Our 1U network switches need a plug-in AC power supply that field staff can change while the switch runs.
A switch holds one or two; with two fitted, one carries the load while the other is swapped.

1. Volume 100,000 a year, at a factory cost of €40 or less.
2. Input 100 to 240 V AC, 50 to 60 Hz, through a C14 inlet. Our cord has a plug body 27 mm wide and 22 mm high, and is up to 7.5 mm thick.
3. Output 56 V DC for a load of up to 310 W.
4. It must ride through a 10 ms mains gap and meet IEC 61000-3-2 (harmonics) and IEC 62368-1 (safety).
5. The bay is 83.5 mm wide and 41 mm high. Its right wall has two latch openings, 8 mm high and 12.5 mm long, centred 11 and 27 mm above its floor, with front edges 10.5 mm behind the bay's front.
6. The bay's socket takes a 1.6 mm card edge, 30 mm wide, 2.54 mm pitch, centred 20 mm right of the bay's centreline and 5.8 mm above its floor. The card's tip sits 271 mm behind the bay's front; the socket's body starts at 261 mm.
7. Nothing may stand more than 45 mm out of the bay. Mass 1.4 kg or less.
8. One person swaps it without tools, pressing with 15 N at most. The cord must come out before the module can be released. A 50 N tug on the cord must not unplug it.
9. Whatever the hand pulls on must bear 120 N outward, and 40 N up or down at its front edge.
10. It runs day and night. Cooling air comes from inside the switch at up to 45 °C and leaves at the module's face. Vent holes 5 mm across at most.
11. Staff must see at a glance whether mains is present and whether the output is good.
12. The maker is a sheet-metal and electronics shop. It has no welding line, and final assembly is by hand.

**Design reasoning**

Positions are in mm: x to the right of the centreline, y behind the face, z above the underside.

**What the switch and the hand demand**

1. **Rating.** I rate the module at 350 W, 13 % over the 310 W load: 350 / 56 = 6.25 A. I expect about 35 W of loss, still to be tested. For a 15 K rise the air needed is 35 / (1.1 × 1007 × 15) = 0.0021 m³/s, or about 2 l/s.
2. **Hand loads.** The worst case is 40 N up or down at the handle's front edge, 37.5 mm ahead of the face. It bends whatever joins the handle to the case.

**Forty millimetres of height**

3. **Case of 1 mm galvanised steel: a channel-shaped base and a cover.** An extruded aluminium tube would need its windows and vents milled one by one, which works against €40. Sheet of 1.5 mm would add about 650 cm² × 0.05 cm × 7.85 g/cm³ = 255 g, and take the module from 1.2 to 1.46 kg, over the limit. 1 mm is also the thinnest sheet that takes standard clinched standoffs and studs.
4. **Fan at the rear, blowing forward.** At the face, a 40 mm fan would take the whole height just where the handle and the face are screwed to the floor. At the rear the fan shares the width with the card edge. Straight on the rear panel, its hub would run only 2 mm behind the grille; a closed frame 3.5 mm deep between them makes that 5.5 mm.
5. **Floor and cover are notched round the fan.** Whole sheets would leave 38.1 mm inside a case 40.1 mm high. The rear panel closes the left wall beside the fan.

**From the mains to 56 V**

6. **A boost stage ahead of a resonant half bridge.** A plain rectifier would draw current in peaks, and its bus would range from 141 to 339 V. At 141 V the 220 µF capacitor holds ½ × 220 µF × 141² = 2.2 J, while a 10 ms gap at 310 W takes 3.1 J. Boosted to 390 V and used down to 318 V, it gives 5.6 J, or 15 ms at 370 W. Ripple shortens that; I expect 12 ms, to be tested.
7. **Two comb-shaped heat sinks stand along the air stream.** The main one takes 6 + 1.5 + 3 × 3 = 16.5 W from the bridge, boost diode and three transistors; the output one takes 5 W from two rectifiers.
8. **Live parts and earth.** The main sink is tied to the bus's minus, so it is live. It stands 3.25 mm from the cover's flange. Soldered leads end 2.6 mm above the earthed floor, and the heads of the sink's screws 1.6 mm, so a 0.4 mm polycarbonate liner lies between. An M4 stud earths the case.
9. **Two upright cards save floor area.** One holds the primary controllers; the other watches the output and drives the fan and two lamps, one for mains and one for output. Both lamps are green, so a white film above them reads IN and OUT.

**One finger, and the cord first**

10. **The latch is one hardened stainless strip, 0.91 mm thick, riveted inside the right wall.** A hinged lever would need a pivot and a separate spring. Two catches stand 2.3 mm proud. Their ramps bend the strip in on the way into the bay, and their square front edges then hold. The button travels about 7.4 mm and the catches about half of that. With 0 to 1 mm of play beside the module, they come free after about 2.5 to 4.4 mm. The strip is formed with preload, so the force runs from about 4.3 to 12.5 N.
11. **The button stands beside the plug.** A 27 mm plug leaves it 1.0 mm of travel, which is too little to free the catches.

**A handle that also holds the cord**

12. **The tray is a piece of its own, in 1.5 mm S355.** Folded from the 1 mm face, it would load the lowest row of vents, where 30.7 mm of web is left: 40 × 37.5 / (30.7 × 1² / 6) = 293 MPa, beyond the yield of mild steel. Beside the separate tray's finger opening, which is 57 mm wide at its rear edge, 25.5 mm of floor is left: 40 × 29.6 / (25.5 × 1.5² / 6) = 124 MPa, without counting its side lips; S355 yields at 355 MPa. A load at the left corner falls mostly on a strip 5.45 mm wide, which needs its lip to bear it; that sum is still to be done. Its tail runs under the face and is screwed to the base's floor.
13. **The cord weaves through three moulded hooks on the tray.** The outer two open to the front and the middle one to the rear. The outer ones top out at z 10.8, just under a 22 mm plug, whose body reaches down to z 10.9.

**Meeting the socket**

14. **The main board runs out through the rear panel as the card edge.** No separate connector is bought, and being off centre it keys the module. The case ends at y 259.5, 1.5 mm short of the socket's body.

**Making 100,000 a year without welding**

- Base, cover, rear panel: progressive dies, galvanised coil. Extruded collars give M3 screws about four turns of thread, which replaces welded nuts.
- Faceplate (DC01) and tray: progressive dies, then zinc and paint, with the contact areas masked for earth. The face's vents keep 1.05 mm webs, no narrower than the sheet.
- Latch: stamped soft, then hardened.
- Button, cord clip and fan spacer: injection-moulded flame-retardant PC-ABS, with draft and slides.
- Liner and label: die-cut film.
- Legend: white film, its letters cut out by laser so that the dark face shows through.
- Heat sinks: extruded 6063 aluminium, sawn, drilled and tapped.
- Boards: FR4.
- Bought: inlet, fan, lamps and holders, wound parts, semiconductors, capacitors, screws, standoffs, stud, rivets.

**Assembly**

1. Clinch six standoffs and the earth stud into the base; rivet in the latch.
2. Lay in the liner; fit the earth lug.
3. Screw the power devices to their sinks, then fit sinks, cards and wound parts to the main board. Screw the board down.
4. Stake the clip to the tray; snap inlet and lamps into the faceplate and stick the legend above the lamps.
5. Slide tray and face on together and screw them from the left and below. Connect the leads and tie the lamp leads in their sleeve to the cards.
6. Push on the button.
7. Screw the fan and its spacer to the rear panel, and the panel to floor and left wall; plug the fan in.
8. Fit cover and label.

**Check against the brief**

1. Cost: not costed. The stamped case, the one-piece latch and the board's own card edge serve it. Parts and assembly time have to be priced for 100,000 a year.
2. Input range: to be tested. Plug and cord: the plug fits at nominal size only, and the thickest cord has to be squeezed in, to be tested. The inlet's play in its cut-out can use up the 0.1 mm between plug and right hook, and a 7.5 mm cord has no spare height under the outer hooks, whose mouths are only about 6.4 mm from the tray's front lip. The inlet has to move up, and the hooks need more room.
3. Output: rated 350 W; to be tested. Swapping in a running switch: not shown; inrush and load sharing have to be worked out.
4. Mains gap, harmonics, safety: to be tested.
5. Bay: met; 82.5 mm wide without the catches, and 40.2 mm high over the label. The catches, 7 × 11 mm, fit the 8 × 12.5 mm openings.
6. Socket: met in size and position; the contacts aren't in the model yet. The module has no depth stop of its own, so the socket has to stop it. If the buyer doesn't allow that, a stop must be added.
7. Projection: met without plug and cord, 38.2 mm; with them it stays open until the buyer gives the plug's length. Mass: met, 1.2 kg.
8. No tools: met. Press: 12.5 N at the end of travel by calculation, to be tested. Cord first: met with the 27 mm plug; one of 24 mm or less would let the latch free, so the buyer must rule it out. Cord tug: to be tested.
9. Hand loads: met beside the finger opening by calculation for a central load, 124 of 355 MPa; open at the left corner. The tray's tail, the screwed joints, the base's floor and the latch under a 120 N pull are to be tested.
10. Vents: met at the face, 3.8 mm across corners; at the rear grille only nominally, 4.97 mm, with only 0.03 mm to spare, so its holes must shrink to allow for tolerance. Day and night running: not shown; fan and capacitor life must be calculated. Air flow and sink temperature at 45 °C: to be tested.
11. Status: met; two green lamps, marked IN for mains and OUT for output.
12. Maker: met; nothing is welded.

design.py (build123d, millimetres) builds the pieces and their assembly, and ends with product, the parts list, where each made piece names the folder of its shop programs. Its other words: bodies: what moves as one, the first standing still; joins: how the copies of a body hold; joints: a tree, each at 0 in the pose drawn; stops: copies that meet at the end of a range; cables: drawn only; order: each copy with the way it comes from, and how far; show: about six seconds of the product at work; set: formed after fitting; part_of: the larger machine; in_place: wound, tied or threaded where it sits; limbs: a latch, tab or flap that bends as part of its piece; yearly: how many are made in a year; spec: the ratings, loads, sizes and flows of such a product; tools: tool points with their payload. Part 1 of 2:

FILE: design.py
"""Hot-swap 350 W AC power supply for a 1U network switch. The faceplate lies on y = 0."""
from math import cos, pi, radians, tan

from build123d import *


# Case
WIDTH, HEIGHT, LENGTH = 82.5, 40.1, 259.5
T = 1
BEND_R, FACE_R = 1, 0.5
SIDE = WIDTH / 2
WALL_TOP = 38.2
BASE_FRONT, COVER_FRONT = 1, 16
COVER_SKIRT, SKIRT_STEP = 30, 41  # lower edge of the cover's flanges, and where it begins on the latch side
JOGGLE_ANGLE = 28
SCREW_D, SCREW_HEAD, SCREW_SEAT, COLLAR_H = 3, 5.5, 4.2, 1.1  # M3 into tapped collars: four turns, as many as the sheet gives
SCREW_Z = 33.7
DIAMONDS, DIAMOND_L, DIAMOND_H = [(33.3, 33.4), (51, 19), (42.3, 8.4), (32.5, 5.3)], 12.5, 3.4
NICK_Y, NICK_L, NICK_H = 194, 3, 1.2  # notch in the right wall's rim
WALL_END, REAR_LIP = 224.5, 215  # the left wall ends on a lip of the rear panel
LABEL_W, LABEL_L, LABEL_Y, LABEL_T = 71, 55, 196.5, 0.1

# Faceplate
FACE_HALF = SIDE - T - FACE_R
JOGGLE_Y, LIP_W, LIP_END, LIP_Z, LIP_H = 14, 75, 25.5, 7, 22  # lips inside the cover and the left wall
LEFT_FLANGE_Z, RIGHT_FLANGE_Z, RIGHT_FLANGE_H, RIGHT_FLANGE_L = 5.5, 7.5, 26, 5.5
SLOT_L, SLOT_W, SLOT_PITCH, SLOT_ROWS = 10, 2, 21.2, (3.6, 11.6)
VENT_AF, VENT_PITCH, VENT_X, VENT_Z = 3.25, 4.3, -38.7, 31.1  # webs no narrower than the sheet
VENT_FOOT = 4.1  # the lowest vents lose their tips, to stay out of the bend
LAMPS = [(VENT_X + column * VENT_PITCH, VENT_Z) for column in (2, 7)]
LAMP_HOLE, BEZEL_D, BEZEL_H = 4.6, 6, 1
LEGEND_X, LEGEND_Z, LEGEND_W, LEGEND_H = (LAMPS[0][0] + LAMPS[1][0]) / 2, 36.4, 32, 4  # between the bezels and the upper bend
LEGEND_WORDS, LETTER_H, LETTER_PITCH = ("IN", "OUT"), 2.6, 2.6
LETTERS = {  # 2 wide; the O is bridged, as in a stencil
    "I": [[(0.75, 0), (1.25, 0), (1.25, 2.6), (0.75, 2.6)]],
    "N": [[(0, 0), (0.5, 0), (0.5, 1.7), (1.4, 0), (2, 0), (2, 2.6), (1.5, 2.6), (1.5, 0.9), (0.6, 2.6), (0, 2.6)]],
    "O": [[(0, 0), (0.8, 0), (0.8, 0.5), (0.5, 0.5), (0.5, 2.1), (0.8, 2.1), (0.8, 2.6), (0, 2.6)],
          [(1.2, 0), (2, 0), (2, 2.6), (1.2, 2.6), (1.2, 2.1), (1.5, 2.1), (1.5, 0.5), (1.2, 0.5)]],
    "U": [[(0, 0), (2, 0), (2, 2.6), (1.5, 2.6), (1.5, 0.5), (0.5, 0.5), (0.5, 2.6), (0, 2.6)]],
    "T": [[(0.75, 0), (1.25, 0), (1.25, 2.1), (2, 2.1), (2, 2.6), (0, 2.6), (0, 2.1), (0.75, 2.1)]],
}
INLET_X, INLET_Z = 15.3, 21.9
FOOT_JOGGLE, FOOT_L, FOOT_NOTCH = 3, 16, (54, 10)  # flange along the faceplate's bottom, screwed down on the tray's tail

# Tray
TRAY_T, TRAY_R, TRAY_GAP = 1.5, 1.2, 0.2  # thicker and stronger than the face, so with a seam under it
TAIL_W, TAIL_END, TAIL_JOGGLE, TAIL_ANGLE, FLOOR_FRONT = 75, 25.5, 3.5, 20, 7  # tail on the base's floor
TAIL_SCREW_X, TAIL_SCREW_YS, TAIL_NOTCH = 33, (11.5, 21.5), (40, 12)
TRAY_L, TRAY_LIP, RIM_W, RIM_Y, RELIEF = 37.3, 4.5, 72, -38.2, 1.6
GRIP_W, GRIP_FRONT, GRIP_BACK, GRIP_SLOT = 48, -20, -6.4, 3  # finger opening in the tray

# Cord clip
CLIP_X, CLIP_W, CLIP_FRONT, CLIP_WALL, CLIP_H, CLIP_DRAFT = -7.3, 53, -32.6, 1.6, 11.5, 2.5
HOOD_H = 9.3
HOOD_W, HOOD_FLOOR, HOOK_W, CHEEK_FOOT, CHEEK_ANGLE = 9, 6.2, 10.8, 5, 52
ARM_W, ARM_H, ARM_END = 2.6, 2.4, -10.5
PEG_D, PEG_HOLE, PEG_HEAD = 3.5, 3.7, 5.4
PEGS = [(CLIP_X + side * x, y) for side in (-1, 1) for x, y in ((4.3, CLIP_FRONT + CHEEK_FOOT), (22, GRIP_FRONT - 4.2))]  # under cheeks and hoods

# Latch
LATCH_T, LATCH_R, LATCH_Z, LATCH_ROOT, LATCH_END = 0.91, 1.4, 19, 59.5, 76
CATCH_Y, CATCH_L, CATCH_W, CATCH_H, CATCH_OFF = 11, 11, 7, 2.3, 8  # lanced hoods with flat facets
TONGUE_H, TONGUE_X, TONGUE_STEP, TONGUE_TIP, PRONG_H = 12, 34.8, -6.1, -19, 10
LATCH_FLUSH, ROOT_H = (6.6, 41.5), 10  # flush with the wall between two joggles; the root is riveted inside it
SEAT_FRONT, SLIT_END = 42.7, 79  # the part of the wall that carries the latch
BARB_Y, BARB_H = -10.5, 0.6
FORK_W, FORK_END = 1.35, -9.3  # the prong straddles a web in the button, so that this cannot tip
WINDOW_X = 34.1  # the tongue stops here when pressed
LATCH_SWING = 5
RIVETS, RIVET_D, RIVET_HEAD = (61.5, 71), 2.5, 3.9
BUTTON_X, BUTTON_W, BUTTON_H, BUTTON_FRONT, BUTTON_BACK, BUTTON_WALL = 35.5, 11.4, 13.4, -21, -8, 1.6
GROOVE_PITCH, GROOVE_DEPTH = 3, 0.6
BUTTON_LOW, POCKET_END = LATCH_Z - BUTTON_H / 2, TONGUE_TIP - 0.2

# IEC 60320 C14 inlet: recess 24.25 x 16.3, blades 2 x 4, 14 apart, earth 4 off and 3 longer
INLET_W, INLET_H, INLET_T, INLET_CUT, INLET_DEPTH, INLET_TAB = 31, 24, 3, (27.5, 20), 16, 8
RECESS_DEPTH, BLADE_L, BLADE_TAB = 16.5, 12, (0.8, 4.8)
BLADES = [(-7, -2), (7, -2), (0, 2)]  # line, neutral, earth

# 40 mm fan, holes 32 apart
FAN_S, FAN_L, FAN_PITCH, FAN_BORE, FAN_HUB = 40, 28, 32, 38, 22
FAN_FLANGES = (8.5, 4)  # the inlet flange is deeper, to hold two diameters of screw
FAN_X, FAN_Z, FAN_BACK = -19.2, HEIGHT / 2, LENGTH - T
SPACER_T, SPACER_BORE = 3.5, 37.6  # holds the fan off the grille
FAN_FRONT = FAN_BACK - SPACER_T - FAN_L
NOTCH_X, NOTCH_Y = FAN_X + FAN_S / 2 + 0.5, FAN_FRONT - 0.5
FAN_SCREW_D, FAN_SCREW_HEAD, FAN_SCREW_SEAT = 4.2, 6, 4.7
GRILLE_AF, GRILLE_PITCH = 4.3, 5.4

# Boards and their large parts
BOARD_Z, BOARD_T, BOARD_HALF, BOARD_FRONT, BOARD_BACK = 5, 1.6, 38, 27, 256
BOARD_TOP = BOARD_Z + BOARD_T
EDGE_X, EDGE_W, EDGE_TIP = 20, 30, 271  # card edge of 2.54 pitch, off centre so that it keys the module
MOUNTS, STANDOFF_D = [(-32, 33), (32, 33), (-12.5, 111), (32, 140), (-32, 193), (32, 248)], 4.2
STUD, STUD_D, STUD_L, WASHER_T, LUG_T = (-6, 18.5), 4, 10, 0.5, 0.75
LINER_T, LINER_TOP = 0.4, 29.5
SINK_X, SINK_SPINE, FIN_T, FIN_L, FIN_PITCH, FIN_COUNT = -22, 6, 1.5, 8, 6, 5
REBATE_W, REBATE_H = 2, 3.5  # the sink's foot stands back, 3 from the devices' pads
DEVICE_Z, FOOT_X, FOOT_TAP, FOOT_DRILL = 2.5 * FIN_PITCH + FIN_T / 2, -REBATE_W - SINK_SPINE / 2, 5.5, 6.5
BRIDGE_Y, DIODE_Y, FET_YS, RECTIFIER_YS = 97, 119, (132, 148, 161), (206, 218)
MAIN_SINK = {"from": 82.5, "to": 166.5, "feet": (110, 140), "devices": (BRIDGE_Y, DIODE_Y, *FET_YS)}
OUTPUT_SINK = {"from": 199.5, "to": 224.5, "feet": (204, 220), "devices": RECTIFIER_YS}
LEAD_HOLE, LEAD_PLAY, LEAD_L = 1.2, 0.2, 3
LUG_HOLES = {"bridge": 1.6, "bulk capacitor": 2}  # for the flat leads of a GBU, and for snap-in lugs
CARD_L, CARD_H, CARD_X, CARD_YS = 46, 27, 35.5, (108.7, 221)
SLEEVE_D, SLEEVE_BORE, SLEEVE_YS, TIE_U, TIE_T, TIE_HOLE = 4.5, 3.5, (32, 204), 19.5, 1, 3.5
SLEEVE_X, SLEEVE_Z, TIE_V = CARD_X - BOARD_T - SLEEVE_D / 2, BOARD_TOP + CARD_H - SLEEVE_D / 2, CARD_H - SLEEVE_D - TIE_T / 2
HEADER_OUT, HEADER_UP = 5.5, 4
HEADER_PINS = [2.54 * k for k in range(-6, 7)]
MAINS_PADS = [(25.5, 45 + 7.92 * k) for k in range(2)]  # JST VH: neutral, line
LAMP_PADS, FAN_PADS = [(8.5 + 1.5 * k, 23.5) for k in range(4)], [(-19 + 2 * k, 23.5) for k in range(4)]  # JST ZH and PH
PINS = {
    "filter choke": [(-7.5, -5), (-7.5, 5), (7.5, -5), (7.5, 5)],
    "boost choke": [(0, -14), (0, 14)],
    "bulk capacitor": [(-5, 0), (5, 0)],
    "bridge": [(2.2, 5.08 * (k - 1.5)) for k in range(4)],
    "diode": [(2.7, -2.54), (2.7, 2.54)],
    "mosfet": [(2.7, -2.54), (6.7, 0), (2.7, 2.54)],
    "main transformer": [(-2.5, -12.5), (12.5, -12.5), (-2.5, 12.5), (2.5, 12.5), (7.5, 12.5), (12.5, 12.5)],
    "standby transformer": [(-6, -6.5), (-1, -6.5), (4, -6.5), (6.5, -6.5), (-4, 6.5), (4, 6.5)],
    "gate transformer": [(-2.5, -4), (2.5, -4), (5.5, 4), (3, 4), (-3, 4), (-5.5, 4)],
    "header": [(0, -y) for y in HEADER_PINS],
}
PLACES = {  # x, y and angle on the main board
    "filter choke": [(-11, 42.5, 90), (-19.5, 73, 0)],
    "boost choke": [(12, 101, 0)],
    "bulk capacitor": [(11, 135, 0)],
    "bridge": [(SINK_X, BRIDGE_Y, 0)],
    "diode": [(SINK_X, y, 0) for y in (DIODE_Y, *RECTIFIER_YS)],
    "mosfet": [(SINK_X, y, 0) for y in FET_YS],
    "main transformer": [(-12.5, 184.5, 0)],
    "standby transformer": [(29, 188, 0)],
    "gate transformer": [(-5.5, 159, 90)],
    "header": [(CARD_X - HEADER_OUT, y, 0) for y in CARD_YS],
}

UP, DOWN = (Align.CENTER, Align.CENTER, Align.MIN), (Align.CENTER, Align.CENTER, Align.MAX)


def facing(at, out):
    return Location(Plane(at, z_dir=out))


def lead_hole(kind):
    return LUG_HOLES.get(kind, LEAD_HOLE)


def on_board(kind, z=BOARD_TOP):
    return [Location((x, y, z), angle) for x, y, angle in PLACES[kind]]


# Screw and rivet heads, on the outside of the case
TOP_SCREW = [facing((28.7, 21, HEIGHT), (0, 0, 1))]
SKIRT_SCREWS = [facing((side * SIDE, y, SCREW_Z), (side, 0, 0)) for side, y in ((1, 46.5), (1, 245), (-1, 46.5), (-1, 188))]
LIP_SCREW = [facing((-SIDE, 21, 18), (-1, 0, 0))]
REAR_LIP_SCREW = [facing((-SIDE, WALL_END - 5, 18), (-1, 0, 0))]
FOOT_SCREWS, TAIL_SCREWS = ([facing((side * TAIL_SCREW_X, y, 0), (0, 0, -1)) for side in (-1, 1)] for y in TAIL_SCREW_YS)
FLOOR_SCREWS = [facing((EDGE_X + dx, 253, 0), (0, 0, -1)) for dx in (-11, 3)]
REAR_SCREW = [facing((EDGE_X, LENGTH, SCREW_Z), (0, 1, 0))]
FAN_SCREWS = [facing((FAN_X + i * FAN_PITCH / 2, LENGTH, FAN_Z + k * FAN_PITCH / 2), (0, 1, 0)) for i in (-1, 1) for k in (-1, 1)]
BASE_SCREWS = SKIRT_SCREWS + LIP_SCREW + REAR_LIP_SCREW + FLOOR_SCREWS + TAIL_SCREWS + FOOT_SCREWS
RIVET_HEADS = [facing((SIDE, y, LATCH_Z), (1, 0, 0)) for y in RIVETS]
PEG_HEADS = [facing((x, y, 0), (0, 0, -1)) for x, y in PEGS]
CATCHES = [(SIDE, CATCH_Y + CATCH_L / 2, LATCH_Z + side * CATCH_OFF) for side in (-1, 1)]
CARDS = [Location(Plane((CARD_X, y, BOARD_TOP), x_dir=(0, -1, 0), z_dir=(-1, 0, 0))) for y in CARD_YS]


def folded(*points, t=T, r=BEND_R):
    """Section of a sheet along its middle line, bent at every corner."""
    at, *corners, end = map(Vector, points)
    with BuildSketch() as section:
        with BuildLine():
            for corner, beyond in zip(corners, corners[1:] + [end]):
                into, out = (corner - at).normalized(), (beyond - corner).normalized()
                setback = (r + t / 2) * tan(radians(into.get_angle(out)) / 2)
                leg = Line(at, corner - into * setback)
                at = TangentArc(leg @ 1, corner + out * setback, tangent=into) @ 1
            Line(at, end)
        trace(line_width=t)
    return section.sketch


def run(angle=JOGGLE_ANGLE):
    """Length of the slope of a joggle that steps over one sheet."""
    return T / tan(radians(angle))


def countersink(heads, d=SCREW_HEAD, hole=SCREW_SEAT, t=T):
    with Locations(*heads):
        CounterSinkHole(hole / 2, d / 2, t, 90)


def collar(heads, under=T, t=T):
    """Extruded, tapped collar in the last sheet under each screw head."""
    with Locations(*heads), Locations((0, 0, -under)):
        Cylinder((SCREW_D + t) / 2, t + COLLAR_H, align=DOWN)
        Cylinder(SCREW_D / 2, t + COLLAR_H, align=DOWN, mode=Mode.SUBTRACT)


def block(xs, ys, zs, mode=Mode.ADD):
    with Locations((min(xs), min(ys), min(zs))):
        Box(*(abs(b - a) for a, b in (xs, ys, zs)), align=Align.MIN, mode=mode)


def honeycomb(x, z, pitch, rows, columns):
    return [(x + (column + row % 2 / 2) * pitch, z - row * pitch * cos(pi / 6)) for row in rows for column in columns]


def make_base():
    wall, seat = SIDE - T / 2, LATCH_Z + ROOT_H / 2
    with BuildPart() as base:
        with BuildSketch(Plane.XZ.offset(-LENGTH)):
            add(folded((-wall, WALL_TOP), (-wall, T / 2), (wall, T / 2), (wall, WALL_TOP)))
        extrude(amount=LENGTH - BASE_FRONT)
        block((-SIDE, 0), (0, COVER_FRONT), (LEFT_FLANGE_Z - 0.3, HEIGHT), Mode.SUBTRACT)  # room for the faceplate's flange
        block((-TAIL_W / 2 - 0.5, TAIL_W / 2 + 0.5), (0, FLOOR_FRONT), (0, T), Mode.SUBTRACT)  # room for the tray's joggle
        block((-SIDE, NOTCH_X), (NOTCH_Y, LENGTH), (0, 3), Mode.SUBTRACT)  # the fan takes the whole height
        block((-SIDE, 3 - SIDE), (WALL_END, LENGTH), (0, HEIGHT), Mode.SUBTRACT)  # room for the rear panel's flange
        block((0, SIDE), (NICK_Y - NICK_L / 2, NICK_Y + NICK_L / 2), (WALL_TOP - NICK_H, HEIGHT), Mode.SUBTRACT)
        with BuildSketch(Plane.YZ.offset(SIDE)):  # latch window, which runs on as a slit over the rivets
            Polygon((0, 7), (3, 7), (10, 3.7), (14, 4.2), (24, 5.8), (24, 10.5), (SEAT_FRONT, 12.5), (SEAT_FRONT, seat + 1), (LATCH_ROOT, seat),
                    (SLIT_END, seat), (SLIT_END, seat + 2), (LATCH_ROOT, seat + 2), (23, 32.3), (9, 34.2), (0, 34.2), align=None)
            with Locations(*DIAMONDS):
                Polygon((-DIAMOND_L / 2, 0), (0, -DIAMOND_H / 2), (DIAMOND_L / 2, 0), (0, DIAMOND_H / 2))
        extrude(amount=-T, mode=Mode.SUBTRACT)
        countersink(BASE_SCREWS)
        countersink(RIVET_HEADS, RIVET_HEAD, RIVET_D + 0.1)
        with Locations(*MOUNTS):
            Hole(STANDOFF_D / 2, T)
        with Locations(STUD):
            Hole(STUD_D / 2, T)
    return base.part


def make_cover():
    flange, top, back = SIDE - 1.5 * T, HEIGHT - T / 2, FAN_BACK - T - BEND_R
    with BuildPart() as cover:
        with BuildSketch(Plane.XZ.offset(-back)):
            add(folded((-flange, COVER_SKIRT), (-flange, top), (flange, top), (flange, COVER_SKIRT)))
        extrude(amount=back - COVER_FRONT)
        block((-SIDE, NOTCH_X), (NOTCH_Y, LENGTH), (0, HEIGHT), Mode.SUBTRACT)
        block((0, SIDE), (0, SKIRT_STEP), (0, 35), Mode.SUBTRACT)  # clears the catches
        with BuildSketch(Plane.YZ.offset(NOTCH_X)):  # rear flange
            add(folded((NOTCH_Y, top), (FAN_BACK - T / 2, top), (FAN_BACK - T / 2, COVER_SKIRT)))
        extrude(amount=flange - 2 - NOTCH_X)
        countersink(TOP_SCREW)
        collar(SKIRT_SCREWS + REAR_SCREW)
    return cover.part


def make_faceplate():
    wall, top, step = SIDE - T / 2, HEIGHT - T / 2, JOGGLE_Y + run()
    seam, foot = JOGGLE_Y - 0.3, TRAY_T + T / 2
    with BuildPart() as plate:
        with BuildSketch(Plane.YZ):
            add(folded((FOOT_L, foot + T), (FOOT_JOGGLE + run(), foot + T), (FOOT_JOGGLE, foot), (T / 2, foot), (T / 2, top), (seam, top), r=FACE_R))
        extrude(amount=FACE_HALF, both=True)
        with BuildSketch():  # clears the earth stud
            with Locations((0, FOOT_NOTCH[1])):
                RectangleRounded(FOOT_NOTCH[0], FOOT_L, 3, align=(Align.CENTER, Align.MIN))
        extrude(amount=foot + 2 * T, mode=Mode.SUBTRACT)
        with BuildSketch(Plane.YZ):  # lip under the cover
            add(folded((10, top), (JOGGLE_Y, top), (step, top - T), (LIP_END, top - T), r=FACE_R))
        extrude(amount=LIP_W / 2, both=True)
        with BuildSketch(Plane.XY.offset(LEFT_FLANGE_Z)):  # left flange
            add(folded((0, T / 2), (-wall, T / 2), (-wall, seam), r=FACE_R))
        extrude(amount=WALL_TOP - LEFT_FLANGE_Z)
        with BuildSketch(Plane.XY.offset(LIP_Z)):  # lip inside the left wall
            add(folded((-wall, 10), (-wall, JOGGLE_Y), (T - wall, step), (T - wall, LIP_END), r=FACE_R))
        extrude(amount=LIP_H)
        with BuildSketch(Plane.XY.offset(RIGHT_FLANGE_Z)):  # the latch rests against this flange
            add(folded((0, T / 2), (wall, T / 2), (wall, RIGHT_FLANGE_L), r=FACE_R))
        extrude(amount=RIGHT_FLANGE_H)
        with BuildSketch(Plane.XY.offset(HEIGHT)):  # slots for gasket fingers
            with Locations(*[(0, y) for y in SLOT_ROWS]), GridLocations(SLOT_PITCH, 0, 4, 1):
                Rectangle(SLOT_L, SLOT_W)
        with BuildSketch(Plane.YZ.offset(T - SIDE)):
            with Locations(*[(y, 21) for y in SLOT_ROWS]), GridLocations(0, 15, 1, 2):
                Rectangle(SLOT_W, SLOT_L)
        extrude(amount=-T, mode=Mode.SUBTRACT)
        with BuildSketch(Plane.XZ):  # vents, lamp holes and the inlet's cut-out
            with Locations(*honeycomb(VENT_X, VENT_Z, VENT_PITCH, range(6), range(10)),
                           *honeycomb(VENT_X, VENT_Z, VENT_PITCH, (6, 7), range(15)),
                           *honeycomb(VENT_X, VENT_Z, VENT_PITCH, [0], [17]),
                           *honeycomb(VENT_X, VENT_Z, VENT_PITCH, [1], (16, 17))):
                RegularPolygon(VENT_AF / 2, 6, major_radius=False, rotation=30)
            with Locations(*LAMPS):
                Rectangle(2 * VENT_PITCH, 8, mode=Mode.SUBTRACT)
            with Locations((INLET_X, INLET_Z)):
                Rectangle(INLET_CUT[0] + 2.6, INLET_CUT[1] + 3, mode=Mode.SUBTRACT)
            with Locations((WINDOW_X, LATCH_Z)):
                Rectangle(12, TONGUE_H + 4, mode=Mode.SUBTRACT)
            split(bisect_by=Plane.YZ.offset(1.1 - FACE_HALF))  # first column ends short of the bend
            split(bisect_by=Plane.ZX.offset(VENT_FOOT))
            with Locations(*LAMPS):
                Circle(LAMP_HOLE / 2)
            with Locations((INLET_X, INLET_Z)):
                RectangleRounded(*INLET_CUT, 1)
        extrude(amount=-T, mode=Mode.SUBTRACT)
        block((WINDOW_X, SIDE), (0, 2), (LATCH_Z - TONGUE_H / 2 - 0.4, LATCH_Z + TONGUE_H / 2 + 0.4), Mode.SUBTRACT)
        collar(TOP_SCREW + LIP_SCREW)
        collar(FOOT_SCREWS, T + TRAY_T)
    return plate.part

def make_tray():
    """The handle. Its tail passes under the face and is screwed to the base's floor."""
    wall, mid = SIDE - TRAY_T / 2, TRAY_T / 2
    with BuildPart() as tray:
        with BuildSketch(Plane.XZ.offset(TRAY_GAP)):
            add(folded((-wall, TRAY_LIP), (-wall, mid), (wall, mid), (wall, TRAY_LIP), t=TRAY_T, r=TRAY_R))
        extrude(amount=TRAY_L - TRAY_GAP)
        fillet(tray.edges().filter_by(Axis.X).filter_by_position(Axis.Z, TRAY_LIP, TRAY_LIP).group_by(Axis.Y)[0], 1.7)
        block((-RIM_W / 2 - RELIEF, RIM_W / 2 + RELIEF), (RIM_Y, RIM_Y + TRAY_T + TRAY_R + 0.6), (0, TRAY_T), Mode.SUBTRACT)
        with BuildSketch(Plane.YZ):  # front rim: a lip, as this steel cracks in a tight hem
            add(folded((RIM_Y + mid, TRAY_LIP), (RIM_Y + mid, mid), (CLIP_FRONT, mid), t=TRAY_T, r=TRAY_R))
        extrude(amount=RIM_W / 2, both=True)
        with BuildSketch(Plane.YZ):  # tail
            add(folded((-1, mid), (TAIL_JOGGLE, mid), (TAIL_JOGGLE + run(TAIL_ANGLE), T + mid), (TAIL_END, T + mid), t=TRAY_T, r=TRAY_R))
        extrude(amount=TAIL_W / 2, both=True)
        fillet(tray.edges().filter_by(Axis.Z).filter_by_position(Axis.Y, -TRAY_GAP - 0.1, 0).filter_by_position(Axis.X, -TAIL_W / 2, TAIL_W / 2), 1)
        with BuildSketch():
            with Locations((CLIP_X, (GRIP_FRONT + GRIP_BACK) / 2)):  # finger opening
                RectangleRounded(GRIP_W, GRIP_BACK - GRIP_FRONT, 1)
            with Locations((CLIP_X, GRIP_BACK - GRIP_SLOT / 2)):
                SlotOverall(GRIP_W + 3 * GRIP_SLOT, GRIP_SLOT)
            with Locations((0, TAIL_NOTCH[1])):  # clears the earth stud
                RectangleRounded(TAIL_NOTCH[0], TAIL_END, 3, align=(Align.CENTER, Align.MIN))
            with Locations((0, TAIL_SCREW_YS[0])), GridLocations(2 * TAIL_SCREW_X, 0, 2, 1):
                Circle(1.7)
        extrude(amount=T + TRAY_T, mode=Mode.SUBTRACT)
        countersink(PEG_HEADS, PEG_HEAD, PEG_HOLE, TRAY_T)
        collar(TAIL_SCREWS, t=TRAY_T)
    return tray.part

def make_rear_panel():
    inner, foot, wall, corner = SIDE - T - 0.2, 1.5 * T, SIDE - T / 2, T + BEND_R - SIDE
    with BuildPart() as panel:
        with BuildSketch(Plane.YZ.offset(NOTCH_X + 1)):
            add(folded((249, foot), (LENGTH - T / 2, foot), (LENGTH - T / 2, WALL_TOP)))
        extrude(amount=inner - 2 - NOTCH_X)
        block((corner, NOTCH_X - 0.2), (FAN_BACK, LENGTH), (0, HEIGHT))
        block((corner, inner), (FAN_BACK, LENGTH), (3.5, WALL_TOP))
        with BuildSketch(Plane.XY.offset(2)):  # flange along the fan, flush with the left wall
            add(folded((FAN_X, LENGTH - T / 2), (-wall, LENGTH - T / 2), (-wall, NOTCH_Y + 0.5)))
        extrude(amount=WALL_TOP - 2)
        with BuildSketch(Plane.XY.offset(LIP_Z)):  # lip inside the left wall
            add(folded((-wall, NOTCH_Y + 4), (-wall, NOTCH_Y), (T - wall, NOTCH_Y - run()), (T - wall, REAR_LIP)))
        extrude(amount=LIP_H)
        with Locations(MOUNTS[-1]):  # clears the standoff
            Hole(STANDOFF_D / 2 + 1, 3)
        with BuildSketch(Plane.XZ.offset(-LENGTH)):
            with Locations(*[(FAN_X + x, FAN_Z + z) for x, z in honeycomb(0, 0, GRILLE_PITCH, range(-3, 4), range(-4, 4)) if abs(x + z * 1j) < FAN_BORE / 2 - 2]):
                RegularPolygon(GRILLE_AF / 2, 6, major_radius=False, rotation=30)
            with Locations((EDGE_X, BOARD_Z + BOARD_T / 2)):
                RectangleRounded(EDGE_W + 2, BOARD_T + 2, 0.5)
        extrude(amount=T, mode=Mode.SUBTRACT)
        countersink(REAR_SCREW)
        countersink(FAN_SCREWS, FAN_SCREW_HEAD, FAN_SCREW_SEAT)
        collar(FLOOR_SCREWS + REAR_LIP_SCREW)
    return panel.part


def make_latch():
    flush, (front, back) = SIDE - LATCH_T / 2, LATCH_FLUSH
    tongue, prong, wing, wing_back = TONGUE_H / 2, PRONG_H / 2, CATCH_OFF + CATCH_W / 2 + 1, CATCH_Y + CATCH_L + 1
    edge = [(BUTTON_BACK, prong), (BUTTON_BACK, tongue), (CATCH_Y - 1, tongue), (CATCH_Y - 1, wing), (wing_back, wing),
            (wing_back, 7.2), (LATCH_ROOT, ROOT_H / 2), (LATCH_END, ROOT_H / 2)]
    with BuildPart() as latch:
        with BuildSketch(Plane.XY.offset(LATCH_Z)):
            add(folded((flush - T, LATCH_END), (flush - T, back), (flush, back - run()), (flush, front + run()), (flush - T, front),
                       (flush - T, TONGUE_STEP), (TONGUE_X, TONGUE_STEP), (TONGUE_X, TONGUE_TIP), t=LATCH_T, r=LATCH_R))
        extrude(amount=wing, both=True)
        with BuildSketch(Plane((0, 0, LATCH_Z), x_dir=(0, 1, 0), z_dir=(1, 0, 0))):
            Polygon((TONGUE_TIP, prong - 1), (TONGUE_TIP, 1 - prong), (TONGUE_TIP + 1, -prong),
                    (BARB_Y - 3, -prong), (BARB_Y, -prong - BARB_H), (BARB_Y, -prong),
                    *[(y, -z) for y, z in edge], *edge[::-1], (TONGUE_TIP + 1, prong), align=None)
            with Locations(*[(y, 0) for y in RIVETS]):
                Circle((RIVET_D + 0.1) / 2, mode=Mode.SUBTRACT)
            with Locations((FORK_END, 0)):
                Rectangle(-TONGUE_TIP, FORK_W, align=(Align.MAX, Align.CENTER), mode=Mode.SUBTRACT)
        extrude(amount=SIDE, mode=Mode.INTERSECT)
        for x, y, z in CATCHES:  # hoods: a ramp toward the rear, a square face toward the front
            for sunk, mode in ((0, Mode.ADD), (LATCH_T, Mode.SUBTRACT)):
                with BuildSketch(Plane.YZ.offset(x - sunk)):
                    with Locations((y, z)):
                        Rectangle(CATCH_L, CATCH_W)
                with BuildSketch(Plane.YZ.offset(x - sunk + CATCH_H)):
                    with Locations((CATCH_Y + 0.05, z)):
                        Rectangle(0.1, CATCH_W - 2 * CATCH_H)
                loft(ruled=True, mode=mode)
    return latch.part


def button_pocket():
    """Two ribs on either side hold the latch's prong, and a web runs through its fork."""
    inside = BUTTON_W - 2 * BUTTON_WALL - 0.8
    with BuildPart() as pocket:
        with BuildSketch(Plane.XZ.offset(-POCKET_END)):
            with Locations((BUTTON_X - 0.3, LATCH_Z)):
                Rectangle(inside, PRONG_H + 0.05)
                with GridLocations(0, 6.2, 1, 2):
                    Rectangle(inside, 1.2, mode=Mode.SUBTRACT)
            with Locations((TONGUE_X, LATCH_Z)):
                Rectangle(LATCH_T + 0.03, PRONG_H + 0.05)
                Rectangle(BUTTON_W, FORK_W - 0.05, mode=Mode.SUBTRACT)
        extrude(amount=POCKET_END - BUTTON_BACK, taper=-0.55)
        with Locations((BUTTON_X - 0.3, BUTTON_BACK, LATCH_Z)):  # clears the fork's root and the tongue's bend
            Box(inside, BUTTON_BACK - FORK_END + 0.3, PRONG_H - 2, align=(Align.CENTER, Align.MAX, Align.CENTER))
    return pocket.part


def make_button():
    left, right = BUTTON_X - BUTTON_W / 2, BUTTON_X + BUTTON_W / 2
    grooves = [(right - depth, BUTTON_FRONT + 2 + GROOVE_PITCH * k + dy)
               for k in range(3) for depth, dy in ((0, 0), (GROOVE_DEPTH, 0.5), (GROOVE_DEPTH, 1.4), (0, 1.9))]
    with BuildPart() as button:
        with BuildSketch(Plane.XY.offset(BUTTON_LOW)):
            Polygon((left, BUTTON_FRONT), (right, BUTTON_FRONT), *grooves, (right, BUTTON_BACK + 1), (left, BUTTON_BACK + 1), align=None)
        extrude(amount=BUTTON_H, taper=0.7)
        fillet(button.edges().group_by(Axis.Z)[-1].sort_by(Axis.Y)[0], 1.3)
        split(bisect_by=Plane.XZ.offset(-BUTTON_BACK), keep=Keep.TOP)
        add(button_pocket(), mode=Mode.SUBTRACT)
        with BuildSketch(Plane.XY.offset(BUTTON_LOW)):  # sprung finger with an eye for the barb
            with Locations((TONGUE_X, (POCKET_END + BUTTON_BACK) / 2 + 1)), GridLocations(5.2, 0, 2, 1):
                Rectangle(1, BUTTON_BACK - POCKET_END)
            with Locations((TONGUE_X, BARB_Y - 1.7)):
                Rectangle(LATCH_T + 0.4, 3.6)
        extrude(amount=BUTTON_WALL + 0.3, mode=Mode.SUBTRACT)
    return button.part


def clip_rooms():
    """The rooms for a cord of 7.5: under the two hoods, open to the front and to the tray, and under the hook, open to the rear."""
    floor, low, high = TRAY_T + CLIP_WALL, HOOD_H - 2 * CLIP_WALL - 0.2, CLIP_H - 2 * CLIP_WALL - 0.4
    pair = CLIP_W - 2 * ARM_W - HOOD_W
    with BuildPart() as hoods:
        with BuildSketch(Plane.XZ.offset(CLIP_WALL + 0.6 - GRIP_FRONT)):
            with Locations((CLIP_X, floor + low / 2)), GridLocations(pair, 0, 2, 1):
                RectangleRounded(HOOD_W, low, 0.6)
        extrude(amount=30, taper=-1)
        with BuildSketch(Plane.XZ.offset(HOOD_FLOOR - GRIP_FRONT)):
            with Locations((CLIP_X, floor)), GridLocations(pair, 0, 2, 1):
                Rectangle(HOOD_W + 0.3, 3 * CLIP_WALL)
        extrude(amount=26, taper=-1)
    with BuildPart() as hook:
        with BuildSketch(Plane.XZ.offset(-CLIP_FRONT - CHEEK_FOOT + 1)):
            with Locations((CLIP_X, floor + high / 2)):
                Rectangle(HOOK_W + 2, high)
        extrude(amount=-40, taper=-1)
        split(bisect_by=Plane((0, CLIP_FRONT + CHEEK_FOOT, TRAY_T), x_dir=(1, 0, 0)).rotated((CHEEK_ANGLE, 0, 0)), keep=Keep.BOTTOM)
        with BuildSketch(Plane.XZ.offset(-CLIP_FRONT - CLIP_WALL - 0.6)):
            with Locations((CLIP_X, floor + high / 2)):
                RectangleRounded(HOOK_W - 2 * CLIP_WALL - 1.2, high, 0.6)
        extrude(amount=-40, taper=-1)
    return hoods.part, hook.part


def make_cord_clip(staked=True):
    depth = GRIP_FRONT - CLIP_FRONT
    with BuildPart() as clip:
        with BuildSketch(Plane.XY.offset(TRAY_T)):
            with Locations((CLIP_X, CLIP_FRONT + depth / 2)), GridLocations(CLIP_W - HOOD_W, 0, 2, 1):
                Rectangle(HOOD_W, depth)
        extrude(amount=HOOD_H, taper=CLIP_DRAFT)
        with BuildSketch(Plane.XY.offset(TRAY_T)):
            with Locations((CLIP_X, CLIP_FRONT + depth / 2)):
                Rectangle(HOOK_W, depth)
        extrude(amount=CLIP_H, taper=CLIP_DRAFT)
        *_, hoods, hook = clip.edges().filter_by(Axis.X).group_by(Axis.Z)
        fillet([*hoods.group_by(Axis.Y)[-1], hook.sort_by(Axis.Y)[0]], 2.5)  # backs of the hoods, brow of the hook
        fillet([e for e in clip.edges() if e.center().Z > HOOD_H and e.geom_type == GeomType.LINE and e.length > 9], 0.8)
        with BuildSketch(Plane.XY.offset(TRAY_T)):
            with Locations((CLIP_X, CLIP_FRONT + depth / 2)):
                Rectangle(CLIP_W - HOOD_W, depth)
        extrude(amount=CLIP_WALL, taper=CLIP_DRAFT)
        with BuildSketch(Plane.XY.offset(TRAY_T)):  # arms along the finger opening
            with Locations((CLIP_X, (GRIP_FRONT - 1 + ARM_END) / 2)), GridLocations(CLIP_W - ARM_W, 0, 2, 1):
                Rectangle(ARM_W - 0.3, ARM_END - GRIP_FRONT + 1)
        extrude(amount=ARM_H, taper=CLIP_DRAFT)
        add(clip_rooms(), mode=Mode.SUBTRACT)
        seat = (PEG_HEAD - PEG_HOLE) / 2
        head = Cone(PEG_HEAD / 2, PEG_HOLE / 2, seat, align=UP, mode=Mode.PRIVATE)
        with Locations(*PEGS), Locations((0, 0, TRAY_T)):
            Cylinder(PEG_D / 2, TRAY_T if staked else TRAY_T - seat + head.volume / (pi * PEG_D ** 2 / 4), align=DOWN)
        if staked:
            with Locations(*PEGS):
                add(head)
    return clip.part


def make_label():
    with BuildPart() as label:
        with BuildSketch():
            RectangleRounded(LABEL_W, LABEL_L, 1)
        extrude(amount=LABEL_T)
    return label.part


def make_legend():
    """White film above the lamps; the dark face shows through its letters."""
    with BuildPart() as legend:
        with BuildSketch():
            RectangleRounded(LEGEND_W, LEGEND_H, 0.5)
            for (x, _), word in zip(LAMPS, LEGEND_WORDS):
                for k, letter in enumerate(word):
                    with Locations((x - LEGEND_X + (k - len(word) / 2) * LETTER_PITCH + 0.3, -LETTER_H / 2)):
                        for outline in LETTERS[letter]:
                            Polygon(*outline, align=None, mode=Mode.SUBTRACT)
        extrude(amount=LABEL_T)
    return legend.part


def make_fan_spacer():
    """Closed all round, so that the fan draws through the grille alone."""
    draft = SPACER_T * tan(radians(0.5))
    with BuildPart() as spacer:
        with BuildSketch():
            RectangleRounded(FAN_S, FAN_S, 2)
        extrude(amount=SPACER_T, taper=0.5)
        Cone(SPACER_BORE / 2, SPACER_BORE / 2 + draft, SPACER_T, align=UP, mode=Mode.SUBTRACT)
        with GridLocations(FAN_PITCH, FAN_PITCH, 2, 2):
            Cone(FAN_SCREW_SEAT / 2, FAN_SCREW_SEAT / 2 + draft, SPACER_T, align=UP, mode=Mode.SUBTRACT)
    return spacer.part


def make_liner():
    wall, floor, back = SIDE - T - LINER_T / 2 - 0.1, T + LINER_T / 2, NOTCH_Y - 1
    with BuildPart() as liner:
        with BuildSketch(Plane.XZ.offset(-back)):
            add(folded((-wall, LINER_TOP), (-wall, floor), (wall, floor), (wall, LINER_TOP), t=LINER_T, r=1))
        extrude(amount=back - BOARD_FRONT + 1)
        block((SIDE - 3, SIDE), (0, LATCH_END + 6), (0, HEIGHT), Mode.SUBTRACT)  # clears the latch
        block((-SIDE, 3 - SIDE), (REAR_LIP - 1, LENGTH), (0, HEIGHT), Mode.SUBTRACT)  # clears the rear panel's lip
        with Locations(*MOUNTS[:-1]):
            Hole(STANDOFF_D / 2 + 0.2, 2)
    return liner.part


def sink_section():
    with BuildSketch() as comb:
        Rectangle(SINK_SPINE, (FIN_COUNT - 1) * FIN_PITCH + FIN_T, align=(Align.MAX, Align.MIN))
        with Locations(*[(0, k * FIN_PITCH) for k in range(FIN_COUNT)]):
            Rectangle(SINK_SPINE + FIN_L, FIN_T, align=(Align.MAX, Align.MIN))
        Rectangle(SINK_SPINE + REBATE_W, FIN_PITCH + FIN_T, align=(Align.MAX, Align.MIN))
        Rectangle(REBATE_W, REBATE_H, align=(Align.MAX, Align.MIN), mode=Mode.SUBTRACT)
        fillet(comb.vertices(), 0.5)
    return comb.sketch


def make_sink(sink):
    with BuildPart() as part:
        with BuildSketch(Plane.XZ.offset(-sink["to"])):
            add(sink_section())
        extrude(amount=sink["to"] - sink["from"])
        with Locations(*[facing((0, y, DEVICE_Z), (1, 0, 0)) for y in sink["devices"]]):
            Hole(SCREW_D / 2, SINK_SPINE)
        with Locations(*[facing((FOOT_X, y, 0), (0, 0, -1)) for y in sink["feet"]]):
            Hole(SCREW_D / 2, FOOT_TAP)
            Hole(1.25, FOOT_DRILL)
    return part.part


def make_main_sink():
    return make_sink(MAIN_SINK)


def make_output_sink():
    return make_sink(OUTPUT_SINK)


SINK_FEET = [(SINK_X + FOOT_X, y) for sink in (MAIN_SINK, OUTPUT_SINK) for y in sink["feet"]]
BOARD_OUTLINE = [(-BOARD_HALF, BOARD_FRONT), (BOARD_HALF, BOARD_FRONT), (BOARD_HALF, BOARD_BACK), (EDGE_X + EDGE_W / 2, BOARD_BACK),
                 (EDGE_X + EDGE_W / 2, EDGE_TIP), (EDGE_X - EDGE_W / 2, EDGE_TIP), (EDGE_X - EDGE_W / 2, BOARD_BACK),
                 (NOTCH_X + 1, BOARD_BACK), (NOTCH_X + 1, NOTCH_Y - 1), (-BOARD_HALF, NOTCH_Y - 1)]


def make_main_board():
    with BuildPart() as board:
        with BuildSketch() as outline:
            Polygon(*BOARD_OUTLINE, align=None)
            fillet(outline.vertices(), 1)
            with Locations(*MOUNTS, *SINK_FEET):
                Circle(1.6, mode=Mode.SUBTRACT)
            for kind, pins in PINS.items():
                with Locations(*on_board(kind, 0)), Locations(*pins):
                    Circle(lead_hole(kind) / 2, mode=Mode.SUBTRACT)
        extrude(amount=BOARD_T)
    return board.part


def make_card():
    with BuildPart() as card:
        with BuildSketch():
            RectangleRounded(CARD_L, CARD_H, 1, align=(Align.CENTER, Align.MIN))
            with Locations(*[(x, HEADER_UP) for x in HEADER_PINS]):
                Circle(LEAD_HOLE / 2, mode=Mode.SUBTRACT)
            with Locations((TIE_U, TIE_V)):
                Circle(TIE_HOLE / 2, mode=Mode.SUBTRACT)
        extrude(amount=BOARD_T)
    return card.part


def make_control_card():
    return make_card()


def make_monitor_card():
    return make_card()


# Bought parts


def leads(kind, up=1):
    with Locations(*PINS[kind]), Locations((0, 0, -LEAD_L)):
        Cylinder((lead_hole(kind) - LEAD_PLAY) / 2, LEAD_L + up, align=UP)


def make_inlet():
    with BuildPart() as inlet:
        with BuildSketch():
            RectangleRounded(INLET_W, INLET_H, 1)
        extrude(amount=INLET_T)
        fillet(inlet.edges().group_by(Axis.Z)[-1], 0.6)
        with BuildSketch():
            RectangleRounded(INLET_CUT[0] - 0.2, INLET_CUT[1] - 0.2, 1.3)
        extrude(amount=-INLET_DEPTH)
        with BuildSketch(Plane.XY.offset(INLET_T)) as recess:
            Rectangle(24.25, 16.3)
            chamfer(recess.vertices().group_by(Axis.Y)[-1], 4.8)
            fillet(recess.vertices(), 2)
        extrude(amount=-RECESS_DEPTH, mode=Mode.SUBTRACT)
        with Locations(*BLADES):
            Box(*BLADE_TAB, INLET_DEPTH, align=DOWN, mode=Mode.SUBTRACT)
        with BuildSketch(Plane.XZ):  # snaps
            Polygon((INLET_CUT[0] / 2 - 0.5, -T - 7), (INLET_CUT[0] / 2 + 0.7, -T), (INLET_CUT[0] / 2 - 0.5, -T), align=None)
            mirror(about=Plane.YZ)
        extrude(amount=4, both=True)
    return inlet.part


def make_inlet_pin(length, tab):
    with BuildPart() as pin:
        with Locations((0, 0, INLET_T - RECESS_DEPTH)):
            Box(2, 4, length, align=UP)
            Box(*BLADE_TAB, INLET_DEPTH + tab + INLET_T - RECESS_DEPTH, align=DOWN)
        chamfer(pin.edges().group_by(Axis.Z)[-1].filter_by(Axis.Y), 0.6)
    return pin.part


def make_lamp_holder():
    with BuildPart() as holder:
        with BuildSketch(Plane.XZ):
            Polygon((1.5, BEZEL_H), (1.5, -3.6), (1.9, -3.6), (1.9, -4.6), (1.6, -4.6), (1.9, -5.4), (2.2, -5.4),  # groove for the lamp's flange
                    (LAMP_HOLE / 2 + 0.35, -T), (LAMP_HOLE / 2, -T), (LAMP_HOLE / 2, 0),
                    (BEZEL_D / 2, 0), (BEZEL_D / 2, BEZEL_H - 0.2), (BEZEL_D / 2 - 0.2, BEZEL_H), align=None)
        revolve()
        with Locations((0, 0, -T / 2)), PolarLocations(0, 2, angular_range=180):  # slits, which leave four sprung legs
            Box(BEZEL_D, 0.8, 6, align=DOWN, mode=Mode.SUBTRACT)
    return holder.part


def make_lamp():
    with BuildPart() as lamp:
        Cylinder(1.5, 5.2, align=UP)
        fillet(lamp.edges().sort_by(Axis.Z)[-1], 1.4)
        Cylinder(1.9, 1, align=UP)
        with GridLocations(2.5, 0, 2, 1):
            Box(0.5, 0.5, 4, align=DOWN)
    return lamp.part

def make_fan_frame():
    """Air enters at z = 0 and leaves past the struts."""
    with BuildPart() as frame:
        with BuildSketch():
            RectangleRounded(FAN_S, FAN_S, 2)
        extrude(amount=FAN_L)
        with BuildSketch(Plane.XY.offset(FAN_FLANGES[0])):
            Rectangle(FAN_S, FAN_S)
            Circle(FAN_S / 2 + 2, mode=Mode.SUBTRACT)
        extrude(amount=FAN_L - sum(FAN_FLANGES), mode=Mode.SUBTRACT)
        Hole(FAN_BORE / 2)
        with BuildSketch(Plane.XY.offset(FAN_L)):
            Circle(FAN_HUB / 2)
            with PolarLocations((FAN_HUB + FAN_BORE) / 4, 4, 45):
                Rectangle((FAN_BORE - FAN_HUB) / 2 + 1, 2)
        extrude(amount=-3)
        with Locations((0, 0, 10)):
            Cylinder(4, FAN_L - 10, align=UP)  # bearing tube
        with GridLocations(FAN_PITCH, FAN_PITCH, 2, 2):
            Hole(1.75)
        block((-12.3, -10.3), (FAN_S / 2 - 2.5, FAN_S / 2), (0, FAN_L), Mode.SUBTRACT)  # channel for the leads
    return frame.part


def make_fan_rotor():
    low, high = 2, FAN_L - 3.5
    with BuildPart() as rotor:
        with BuildSketch(mode=Mode.PRIVATE) as blades:
            with PolarLocations(FAN_BORE / 4 + 3, 5):
                Rectangle(FAN_BORE / 2 - 7, 1.6)
        with Locations((0, 0, low + 1)):
            for blade in blades.faces():
                add(Solid.extrude_linear_with_rotation(blade, (0, 0, 0), (0, 0, 15), 60))
        with Locations((0, 0, low)):
            Cylinder(FAN_HUB / 2, high - low, align=UP)
        with Locations((0, 0, 9.95)):
            Cylinder(4.05, FAN_L, align=UP, mode=Mode.SUBTRACT)
    return rotor.part


def make_filter_choke():
    with BuildPart() as choke:
        Box(20, 13, 2, align=UP)
        with BuildSketch(Plane.XZ):
            with Locations((0, 12.5)):
                Circle(11)
                Circle(3.5, mode=Mode.SUBTRACT)
        extrude(amount=6, both=True)
        fillet(choke.edges().filter_by(GeomType.CIRCLE).filter_by(lambda e: e.radius < 4), 2)
        leads("filter choke")
    return choke.part


def make_boost_choke():
    with BuildPart() as choke:
        with BuildSketch(Plane.XZ):
            with Locations((10.25, 10.5)):
                RectangleRounded(12.5, 19, 4)
        revolve()
        Cylinder(15.5, 1.5, align=UP)
        leads("boost choke")
    return choke.part


def make_bulk_capacitor():
    with BuildPart() as can:
        Cylinder(15, 25, align=UP)
        fillet(can.edges().filter_by(GeomType.CIRCLE), 1)
        leads("bulk capacitor")
    return can.part


def make_transformer(kind, width, length, height):
    with BuildPart() as transformer:
        with Locations((0, 0, height / 2)):
            Box(width, length - 3, height / 2)  # ferrite core
            Cylinder(height / 2 - 0.5, length * 0.55, rotation=(90, 0, 0))  # taped winding
        with GridLocations(0, length - 4, 1, 2):
            Box(min(width, 28), 4, height / 3, align=UP)  # pin rails
        leads(kind)
    return transformer.part


def make_device(kind):
    """Fully moulded TO-220; the back lies on x = 0."""
    with BuildPart() as device:
        block((0, 2.7), (-5.1, 5.1), (DEVICE_Z - 12.5, DEVICE_Z + 3.3))
        block((0, 4.7), (-5.1, 5.1), (DEVICE_Z - 12.5, DEVICE_Z - 3.4))
        with Locations(facing((2.7, 0, DEVICE_Z), (1, 0, 0))):
            Hole(1.6)
        leads(kind, 1.8)
        for x, y in PINS[kind]:  # a transistor's drain lead is cranked forward, for creepage
            block((2.4, 3), (y - 0.4, y + 0.4), (1.2, DEVICE_Z - 12))
            block((2.4, x + 0.3), (y - 0.4, y + 0.4), (1.2, 1.8))
    return device.part


def make_bridge():
    with BuildPart() as bridge:
        block((0, 3.5), (-11, 11), (2, 20.5))
        with Locations(facing((3.5, 0, DEVICE_Z), (1, 0, 0))):
            Hole(1.7)
        leads("bridge", 3)
    return bridge.part


def make_header():
    face = HEADER_OUT - BOARD_T
    with BuildPart() as header:
        block((face - 2.5, face), (HEADER_PINS[0] - 1.27, HEADER_PINS[-1] + 1.27), (HEADER_UP - 1.27, HEADER_UP + 1.27))
        leads("header", HEADER_UP + 0.7)
        with Locations(*[facing((0, y, HEADER_UP), (1, 0, 0)) for y in HEADER_PINS]):
            Cylinder((LEAD_HOLE - LEAD_PLAY) / 2 - 0.01, HEADER_OUT + 1, align=UP)
    return header.part


def cross_recess(z):
    with BuildPart() as recess:
        with Locations((0, 0, z)):
            with PolarLocations(0, 2, angular_range=180):
                Box(3, 0.7, 1.6, align=DOWN)
            Cone(0.5, 1.6, 1.6, align=DOWN, mode=Mode.INTERSECT)
    return recess.part


def make_flat_screw(d, length, head, seat):
    under = (head - seat) / 2 + 0.1
    with BuildPart() as screw:
        Cone(head / 2 - under, head / 2, under, align=DOWN)
        Cylinder(d / 2, length, align=DOWN)
        add(cross_recess(0), mode=Mode.SUBTRACT)
    return screw.part

def make_pan_screw(length):
    with BuildPart() as screw:
        Cylinder(2.8, 2.4, align=UP)
        fillet(screw.edges().sort_by(Axis.Z)[-1], 1.2)
        Cylinder(SCREW_D / 2, length, align=DOWN)
        add(cross_recess(2.4), mode=Mode.SUBTRACT)
    return screw.part


def make_rivet():
    grip = LATCH_T + T
    with BuildPart() as rivet:
        Cone(RIVET_D / 2, RIVET_HEAD / 2, (RIVET_HEAD - RIVET_D) / 2, align=DOWN)
        Cylinder(RIVET_D / 2, grip, align=DOWN)
        with Locations((0, 0, -grip)):
            Cylinder(RIVET_HEAD / 2, 0.6, align=DOWN)
        Hole(0.7)
    return rivet.part


def make_ring(outer, inner, height):
    with BuildPart() as ring:
        Cylinder(outer / 2, height, align=UP)
        if inner:
            Hole(inner / 2)
    return ring.part


def make_lug():
    with BuildPart() as lug:
        Cylinder(4, LUG_T, align=UP)
        block((0, 9), (-1.4, 1.4), (0, LUG_T))
        with Locations(facing((7, 0, 1.65), (1, 0, 0))):
            Cylinder(2.15, 10, align=UP)
        Hole(2.15)
    return lug.part


def make_tie():
    """Drawn shut round the sleeve and the top of a card."""
    with BuildPart() as tie:
        with BuildSketch(Plane.XZ):
            with Locations((BOARD_T / 2, 0)):
                RectangleRounded(SLEEVE_D + BOARD_T + 2 * TIE_T, SLEEVE_D + 2 * TIE_T, TIE_T)
                Rectangle(SLEEVE_D + BOARD_T, SLEEVE_D, mode=Mode.SUBTRACT)
        extrude(amount=1.25, both=True)
        block((-SLEEVE_D / 2 - 3.6, -SLEEVE_D / 2), (-2.35, 2.35), (-2.5, 2.5))  # ratchet head
    return tie.part


def make_nut():
    with BuildPart() as nut:
        with BuildSketch():
            RegularPolygon(3.5, 6, major_radius=False)
            Circle(2, mode=Mode.SUBTRACT)
        extrude(amount=5)
    return nut.part


if __name__ == "__main__":
    case_screw = make_flat_screw(SCREW_D, 4, SCREW_HEAD, SCREW_SEAT)
    foot_screw = make_flat_screw(SCREW_D, 5, SCREW_HEAD, SCREW_SEAT)
    fan_screw = make_flat_screw(FAN_SCREW_D, 13, FAN_SCREW_HEAD, FAN_SCREW_SEAT)
    short_screw, long_screw, rivet = make_pan_screw(6), make_pan_screw(8), make_rivet()
    standoff, holder, lamp, tie = make_ring(STANDOFF_D, SCREW_D, BOARD_Z), make_lamp_holder(), make_lamp(), make_tie()
    choke, diode, mosfet, header = make_filter_choke(), make_device("diode"), make_device("mosfet"), make_header()
    inlet, fan = Location((INLET_X, 0, INLET_Z), (90, 0, 0)), Location((FAN_X, FAN_BACK - SPACER_T, FAN_Z), (90, 0, 0))
    sinks = Location((SINK_X, 0, BOARD_TOP))
    tabs = [(y, 3.5 if y == BRIDGE_Y else 2.7) for y in MAIN_SINK["devices"] + OUTPUT_SINK["devices"]]
    assembly = Compound(children=[
        Location() * make_base(),  # Base-1
        Location() * make_cover(),  # Cover-1
        Location() * make_faceplate(),  # Faceplate-1
        Location() * make_tray(),  # Tray-1
        Location() * make_rear_panel(),  # Rear panel-1
        Location() * make_latch(),  # Latch-1
        Location() * make_button(),  # Button-1
        Location() * make_cord_clip(),  # Cord clip-1
        Location((0, LABEL_Y, HEIGHT)) * make_label(),  # Label-1
        Location((LEGEND_X, 0, LEGEND_Z), (90, 0, 0)) * make_legend(),  # Legend-1
        Location((FAN_X, FAN_BACK, FAN_Z), (90, 0, 0)) * make_fan_spacer(),  # Fan spacer-1
        Location() * make_liner(),  # Liner-1
        Location((0, 0, BOARD_Z)) * make_main_board(),  # Main board-1
        CARDS[0] * make_control_card(),  # Control card-1
        CARDS[1] * make_monitor_card(),  # Monitor card-1
        sinks * make_main_sink(),  # Main sink-1
        sinks * make_output_sink(),  # Output sink-1
        inlet * make_inlet(),  # Inlet-1
        *[inlet * Location(at) * make_inlet_pin(BLADE_L, INLET_TAB) for at in BLADES[:2]],  # Inlet pin
        inlet * Location(BLADES[2]) * make_inlet_pin(BLADE_L + 3, INLET_TAB + 2),  # Inlet earth pin-1
        *[Location((x, 0, z), (90, 0, 0)) * holder for x, z in LAMPS],  # Lamp holder
        *[Location((x, 4.6, z), (90, 0, 0)) * lamp for x, z in LAMPS],  # Lamp
        fan * make_fan_frame(),  # Fan frame-1
        fan * make_fan_rotor(),  # Fan rotor-1
        *[place * choke for place in on_board("filter choke")],  # Filter choke
        on_board("boost choke")[0] * make_boost_choke(),  # Boost choke-1
        on_board("bulk capacitor")[0] * make_bulk_capacitor(),  # Bulk capacitor-1
        on_board("main transformer")[0] * make_transformer("main transformer", 32, 29, 28),  # Main transformer-1
        on_board("standby transformer")[0] * make_transformer("standby transformer", 16, 17, 14),  # Standby transformer-1
        on_board("gate transformer")[0] * make_transformer("gate transformer", 13, 12, 10),  # Gate transformer-1
        on_board("bridge")[0] * make_bridge(),  # Bridge-1
        on_board("diode")[0] * diode,  # Boost diode-1
        *[place * diode for place in on_board("diode")[1:]],  # Rectifier
        *[place * mosfet for place in on_board("mosfet")],  # MOSFET
        *[place * header for place in on_board("header")],  # Header
        *[Location(at) * standoff for at in MOUNTS],  # Standoff
        *[Location((x, y, BOARD_TOP)) * short_screw for x, y in MOUNTS],  # Board screw
        *[facing((x, y, BOARD_Z), (0, 0, -1)) * short_screw for x, y in SINK_FEET],  # Sink screw
        *[facing((SINK_X + tab, y, BOARD_TOP + DEVICE_Z), (1, 0, 0)) * long_screw for y, tab in tabs],  # Device screw
        *[place * case_screw for place in LIP_SCREW + TAIL_SCREWS + FLOOR_SCREWS + REAR_LIP_SCREW + TOP_SCREW + SKIRT_SCREWS + REAR_SCREW],  # Case screw
        *[place * foot_screw for place in FOOT_SCREWS],  # Foot screw
        *[place * fan_screw for place in FAN_SCREWS],  # Fan screw
        *[place * rivet for place in RIVET_HEADS],  # Rivet
        Location(STUD) * make_ring(STUD_D, 0, STUD_L),  # Earth stud-1
        Location((*STUD, T)) * make_ring(8, 4.3, WASHER_T),  # Toothed washer-1
        Location((*STUD, T + WASHER_T)) * make_lug(),  # Earth lug-1
        Location((*STUD, T + WASHER_T + LUG_T)) * make_nut(),  # Earth nut-1
        facing((SLEEVE_X, SLEEVE_YS[0], SLEEVE_Z), (0, 1, 0)) * make_ring(SLEEVE_D, SLEEVE_BORE, SLEEVE_YS[1] - SLEEVE_YS[0]),  # Sleeve-1
        *[Location((SLEEVE_X, y - TIE_U, SLEEVE_Z)) * tie for y in CARD_YS],  # Cable tie
    ])


def copies(name, *numbers):
    return [f"{name}-{n}" for n in numbers]


def made(folder, material, finish):
    return {"folder": folder, "material": material, "finish": finish}


def bought(name, material, finish, grams, **more):
    return {"bought": name, "material": material, "finish": finish, "grams": grams, **more}


def thread(d, pitch, start, end, male=True):
    return [{"male": male, "d": d, "pitch": pitch, "from": [0, 0, start], "to": [0, 0, end]}]


def put(names, way, travel):
    return {"put": names, "from": way, "travel": travel}


def lead(d, colour, *points):
    return {"d": d, "finish": f"{colour} plastic", "through": [["case", list(at), list(way)] for at, way in points]}


def inlet_tab(k):
    return (INLET_X + BLADES[k][0], INLET_DEPTH + INLET_TAB - 1, INLET_Z + BLADES[k][1]), REAR


def monitor_plug(u, v):
    return (CARD_X - BOARD_T - 4.5, CARD_YS[1] - u, BOARD_TOP + v), RIGHT
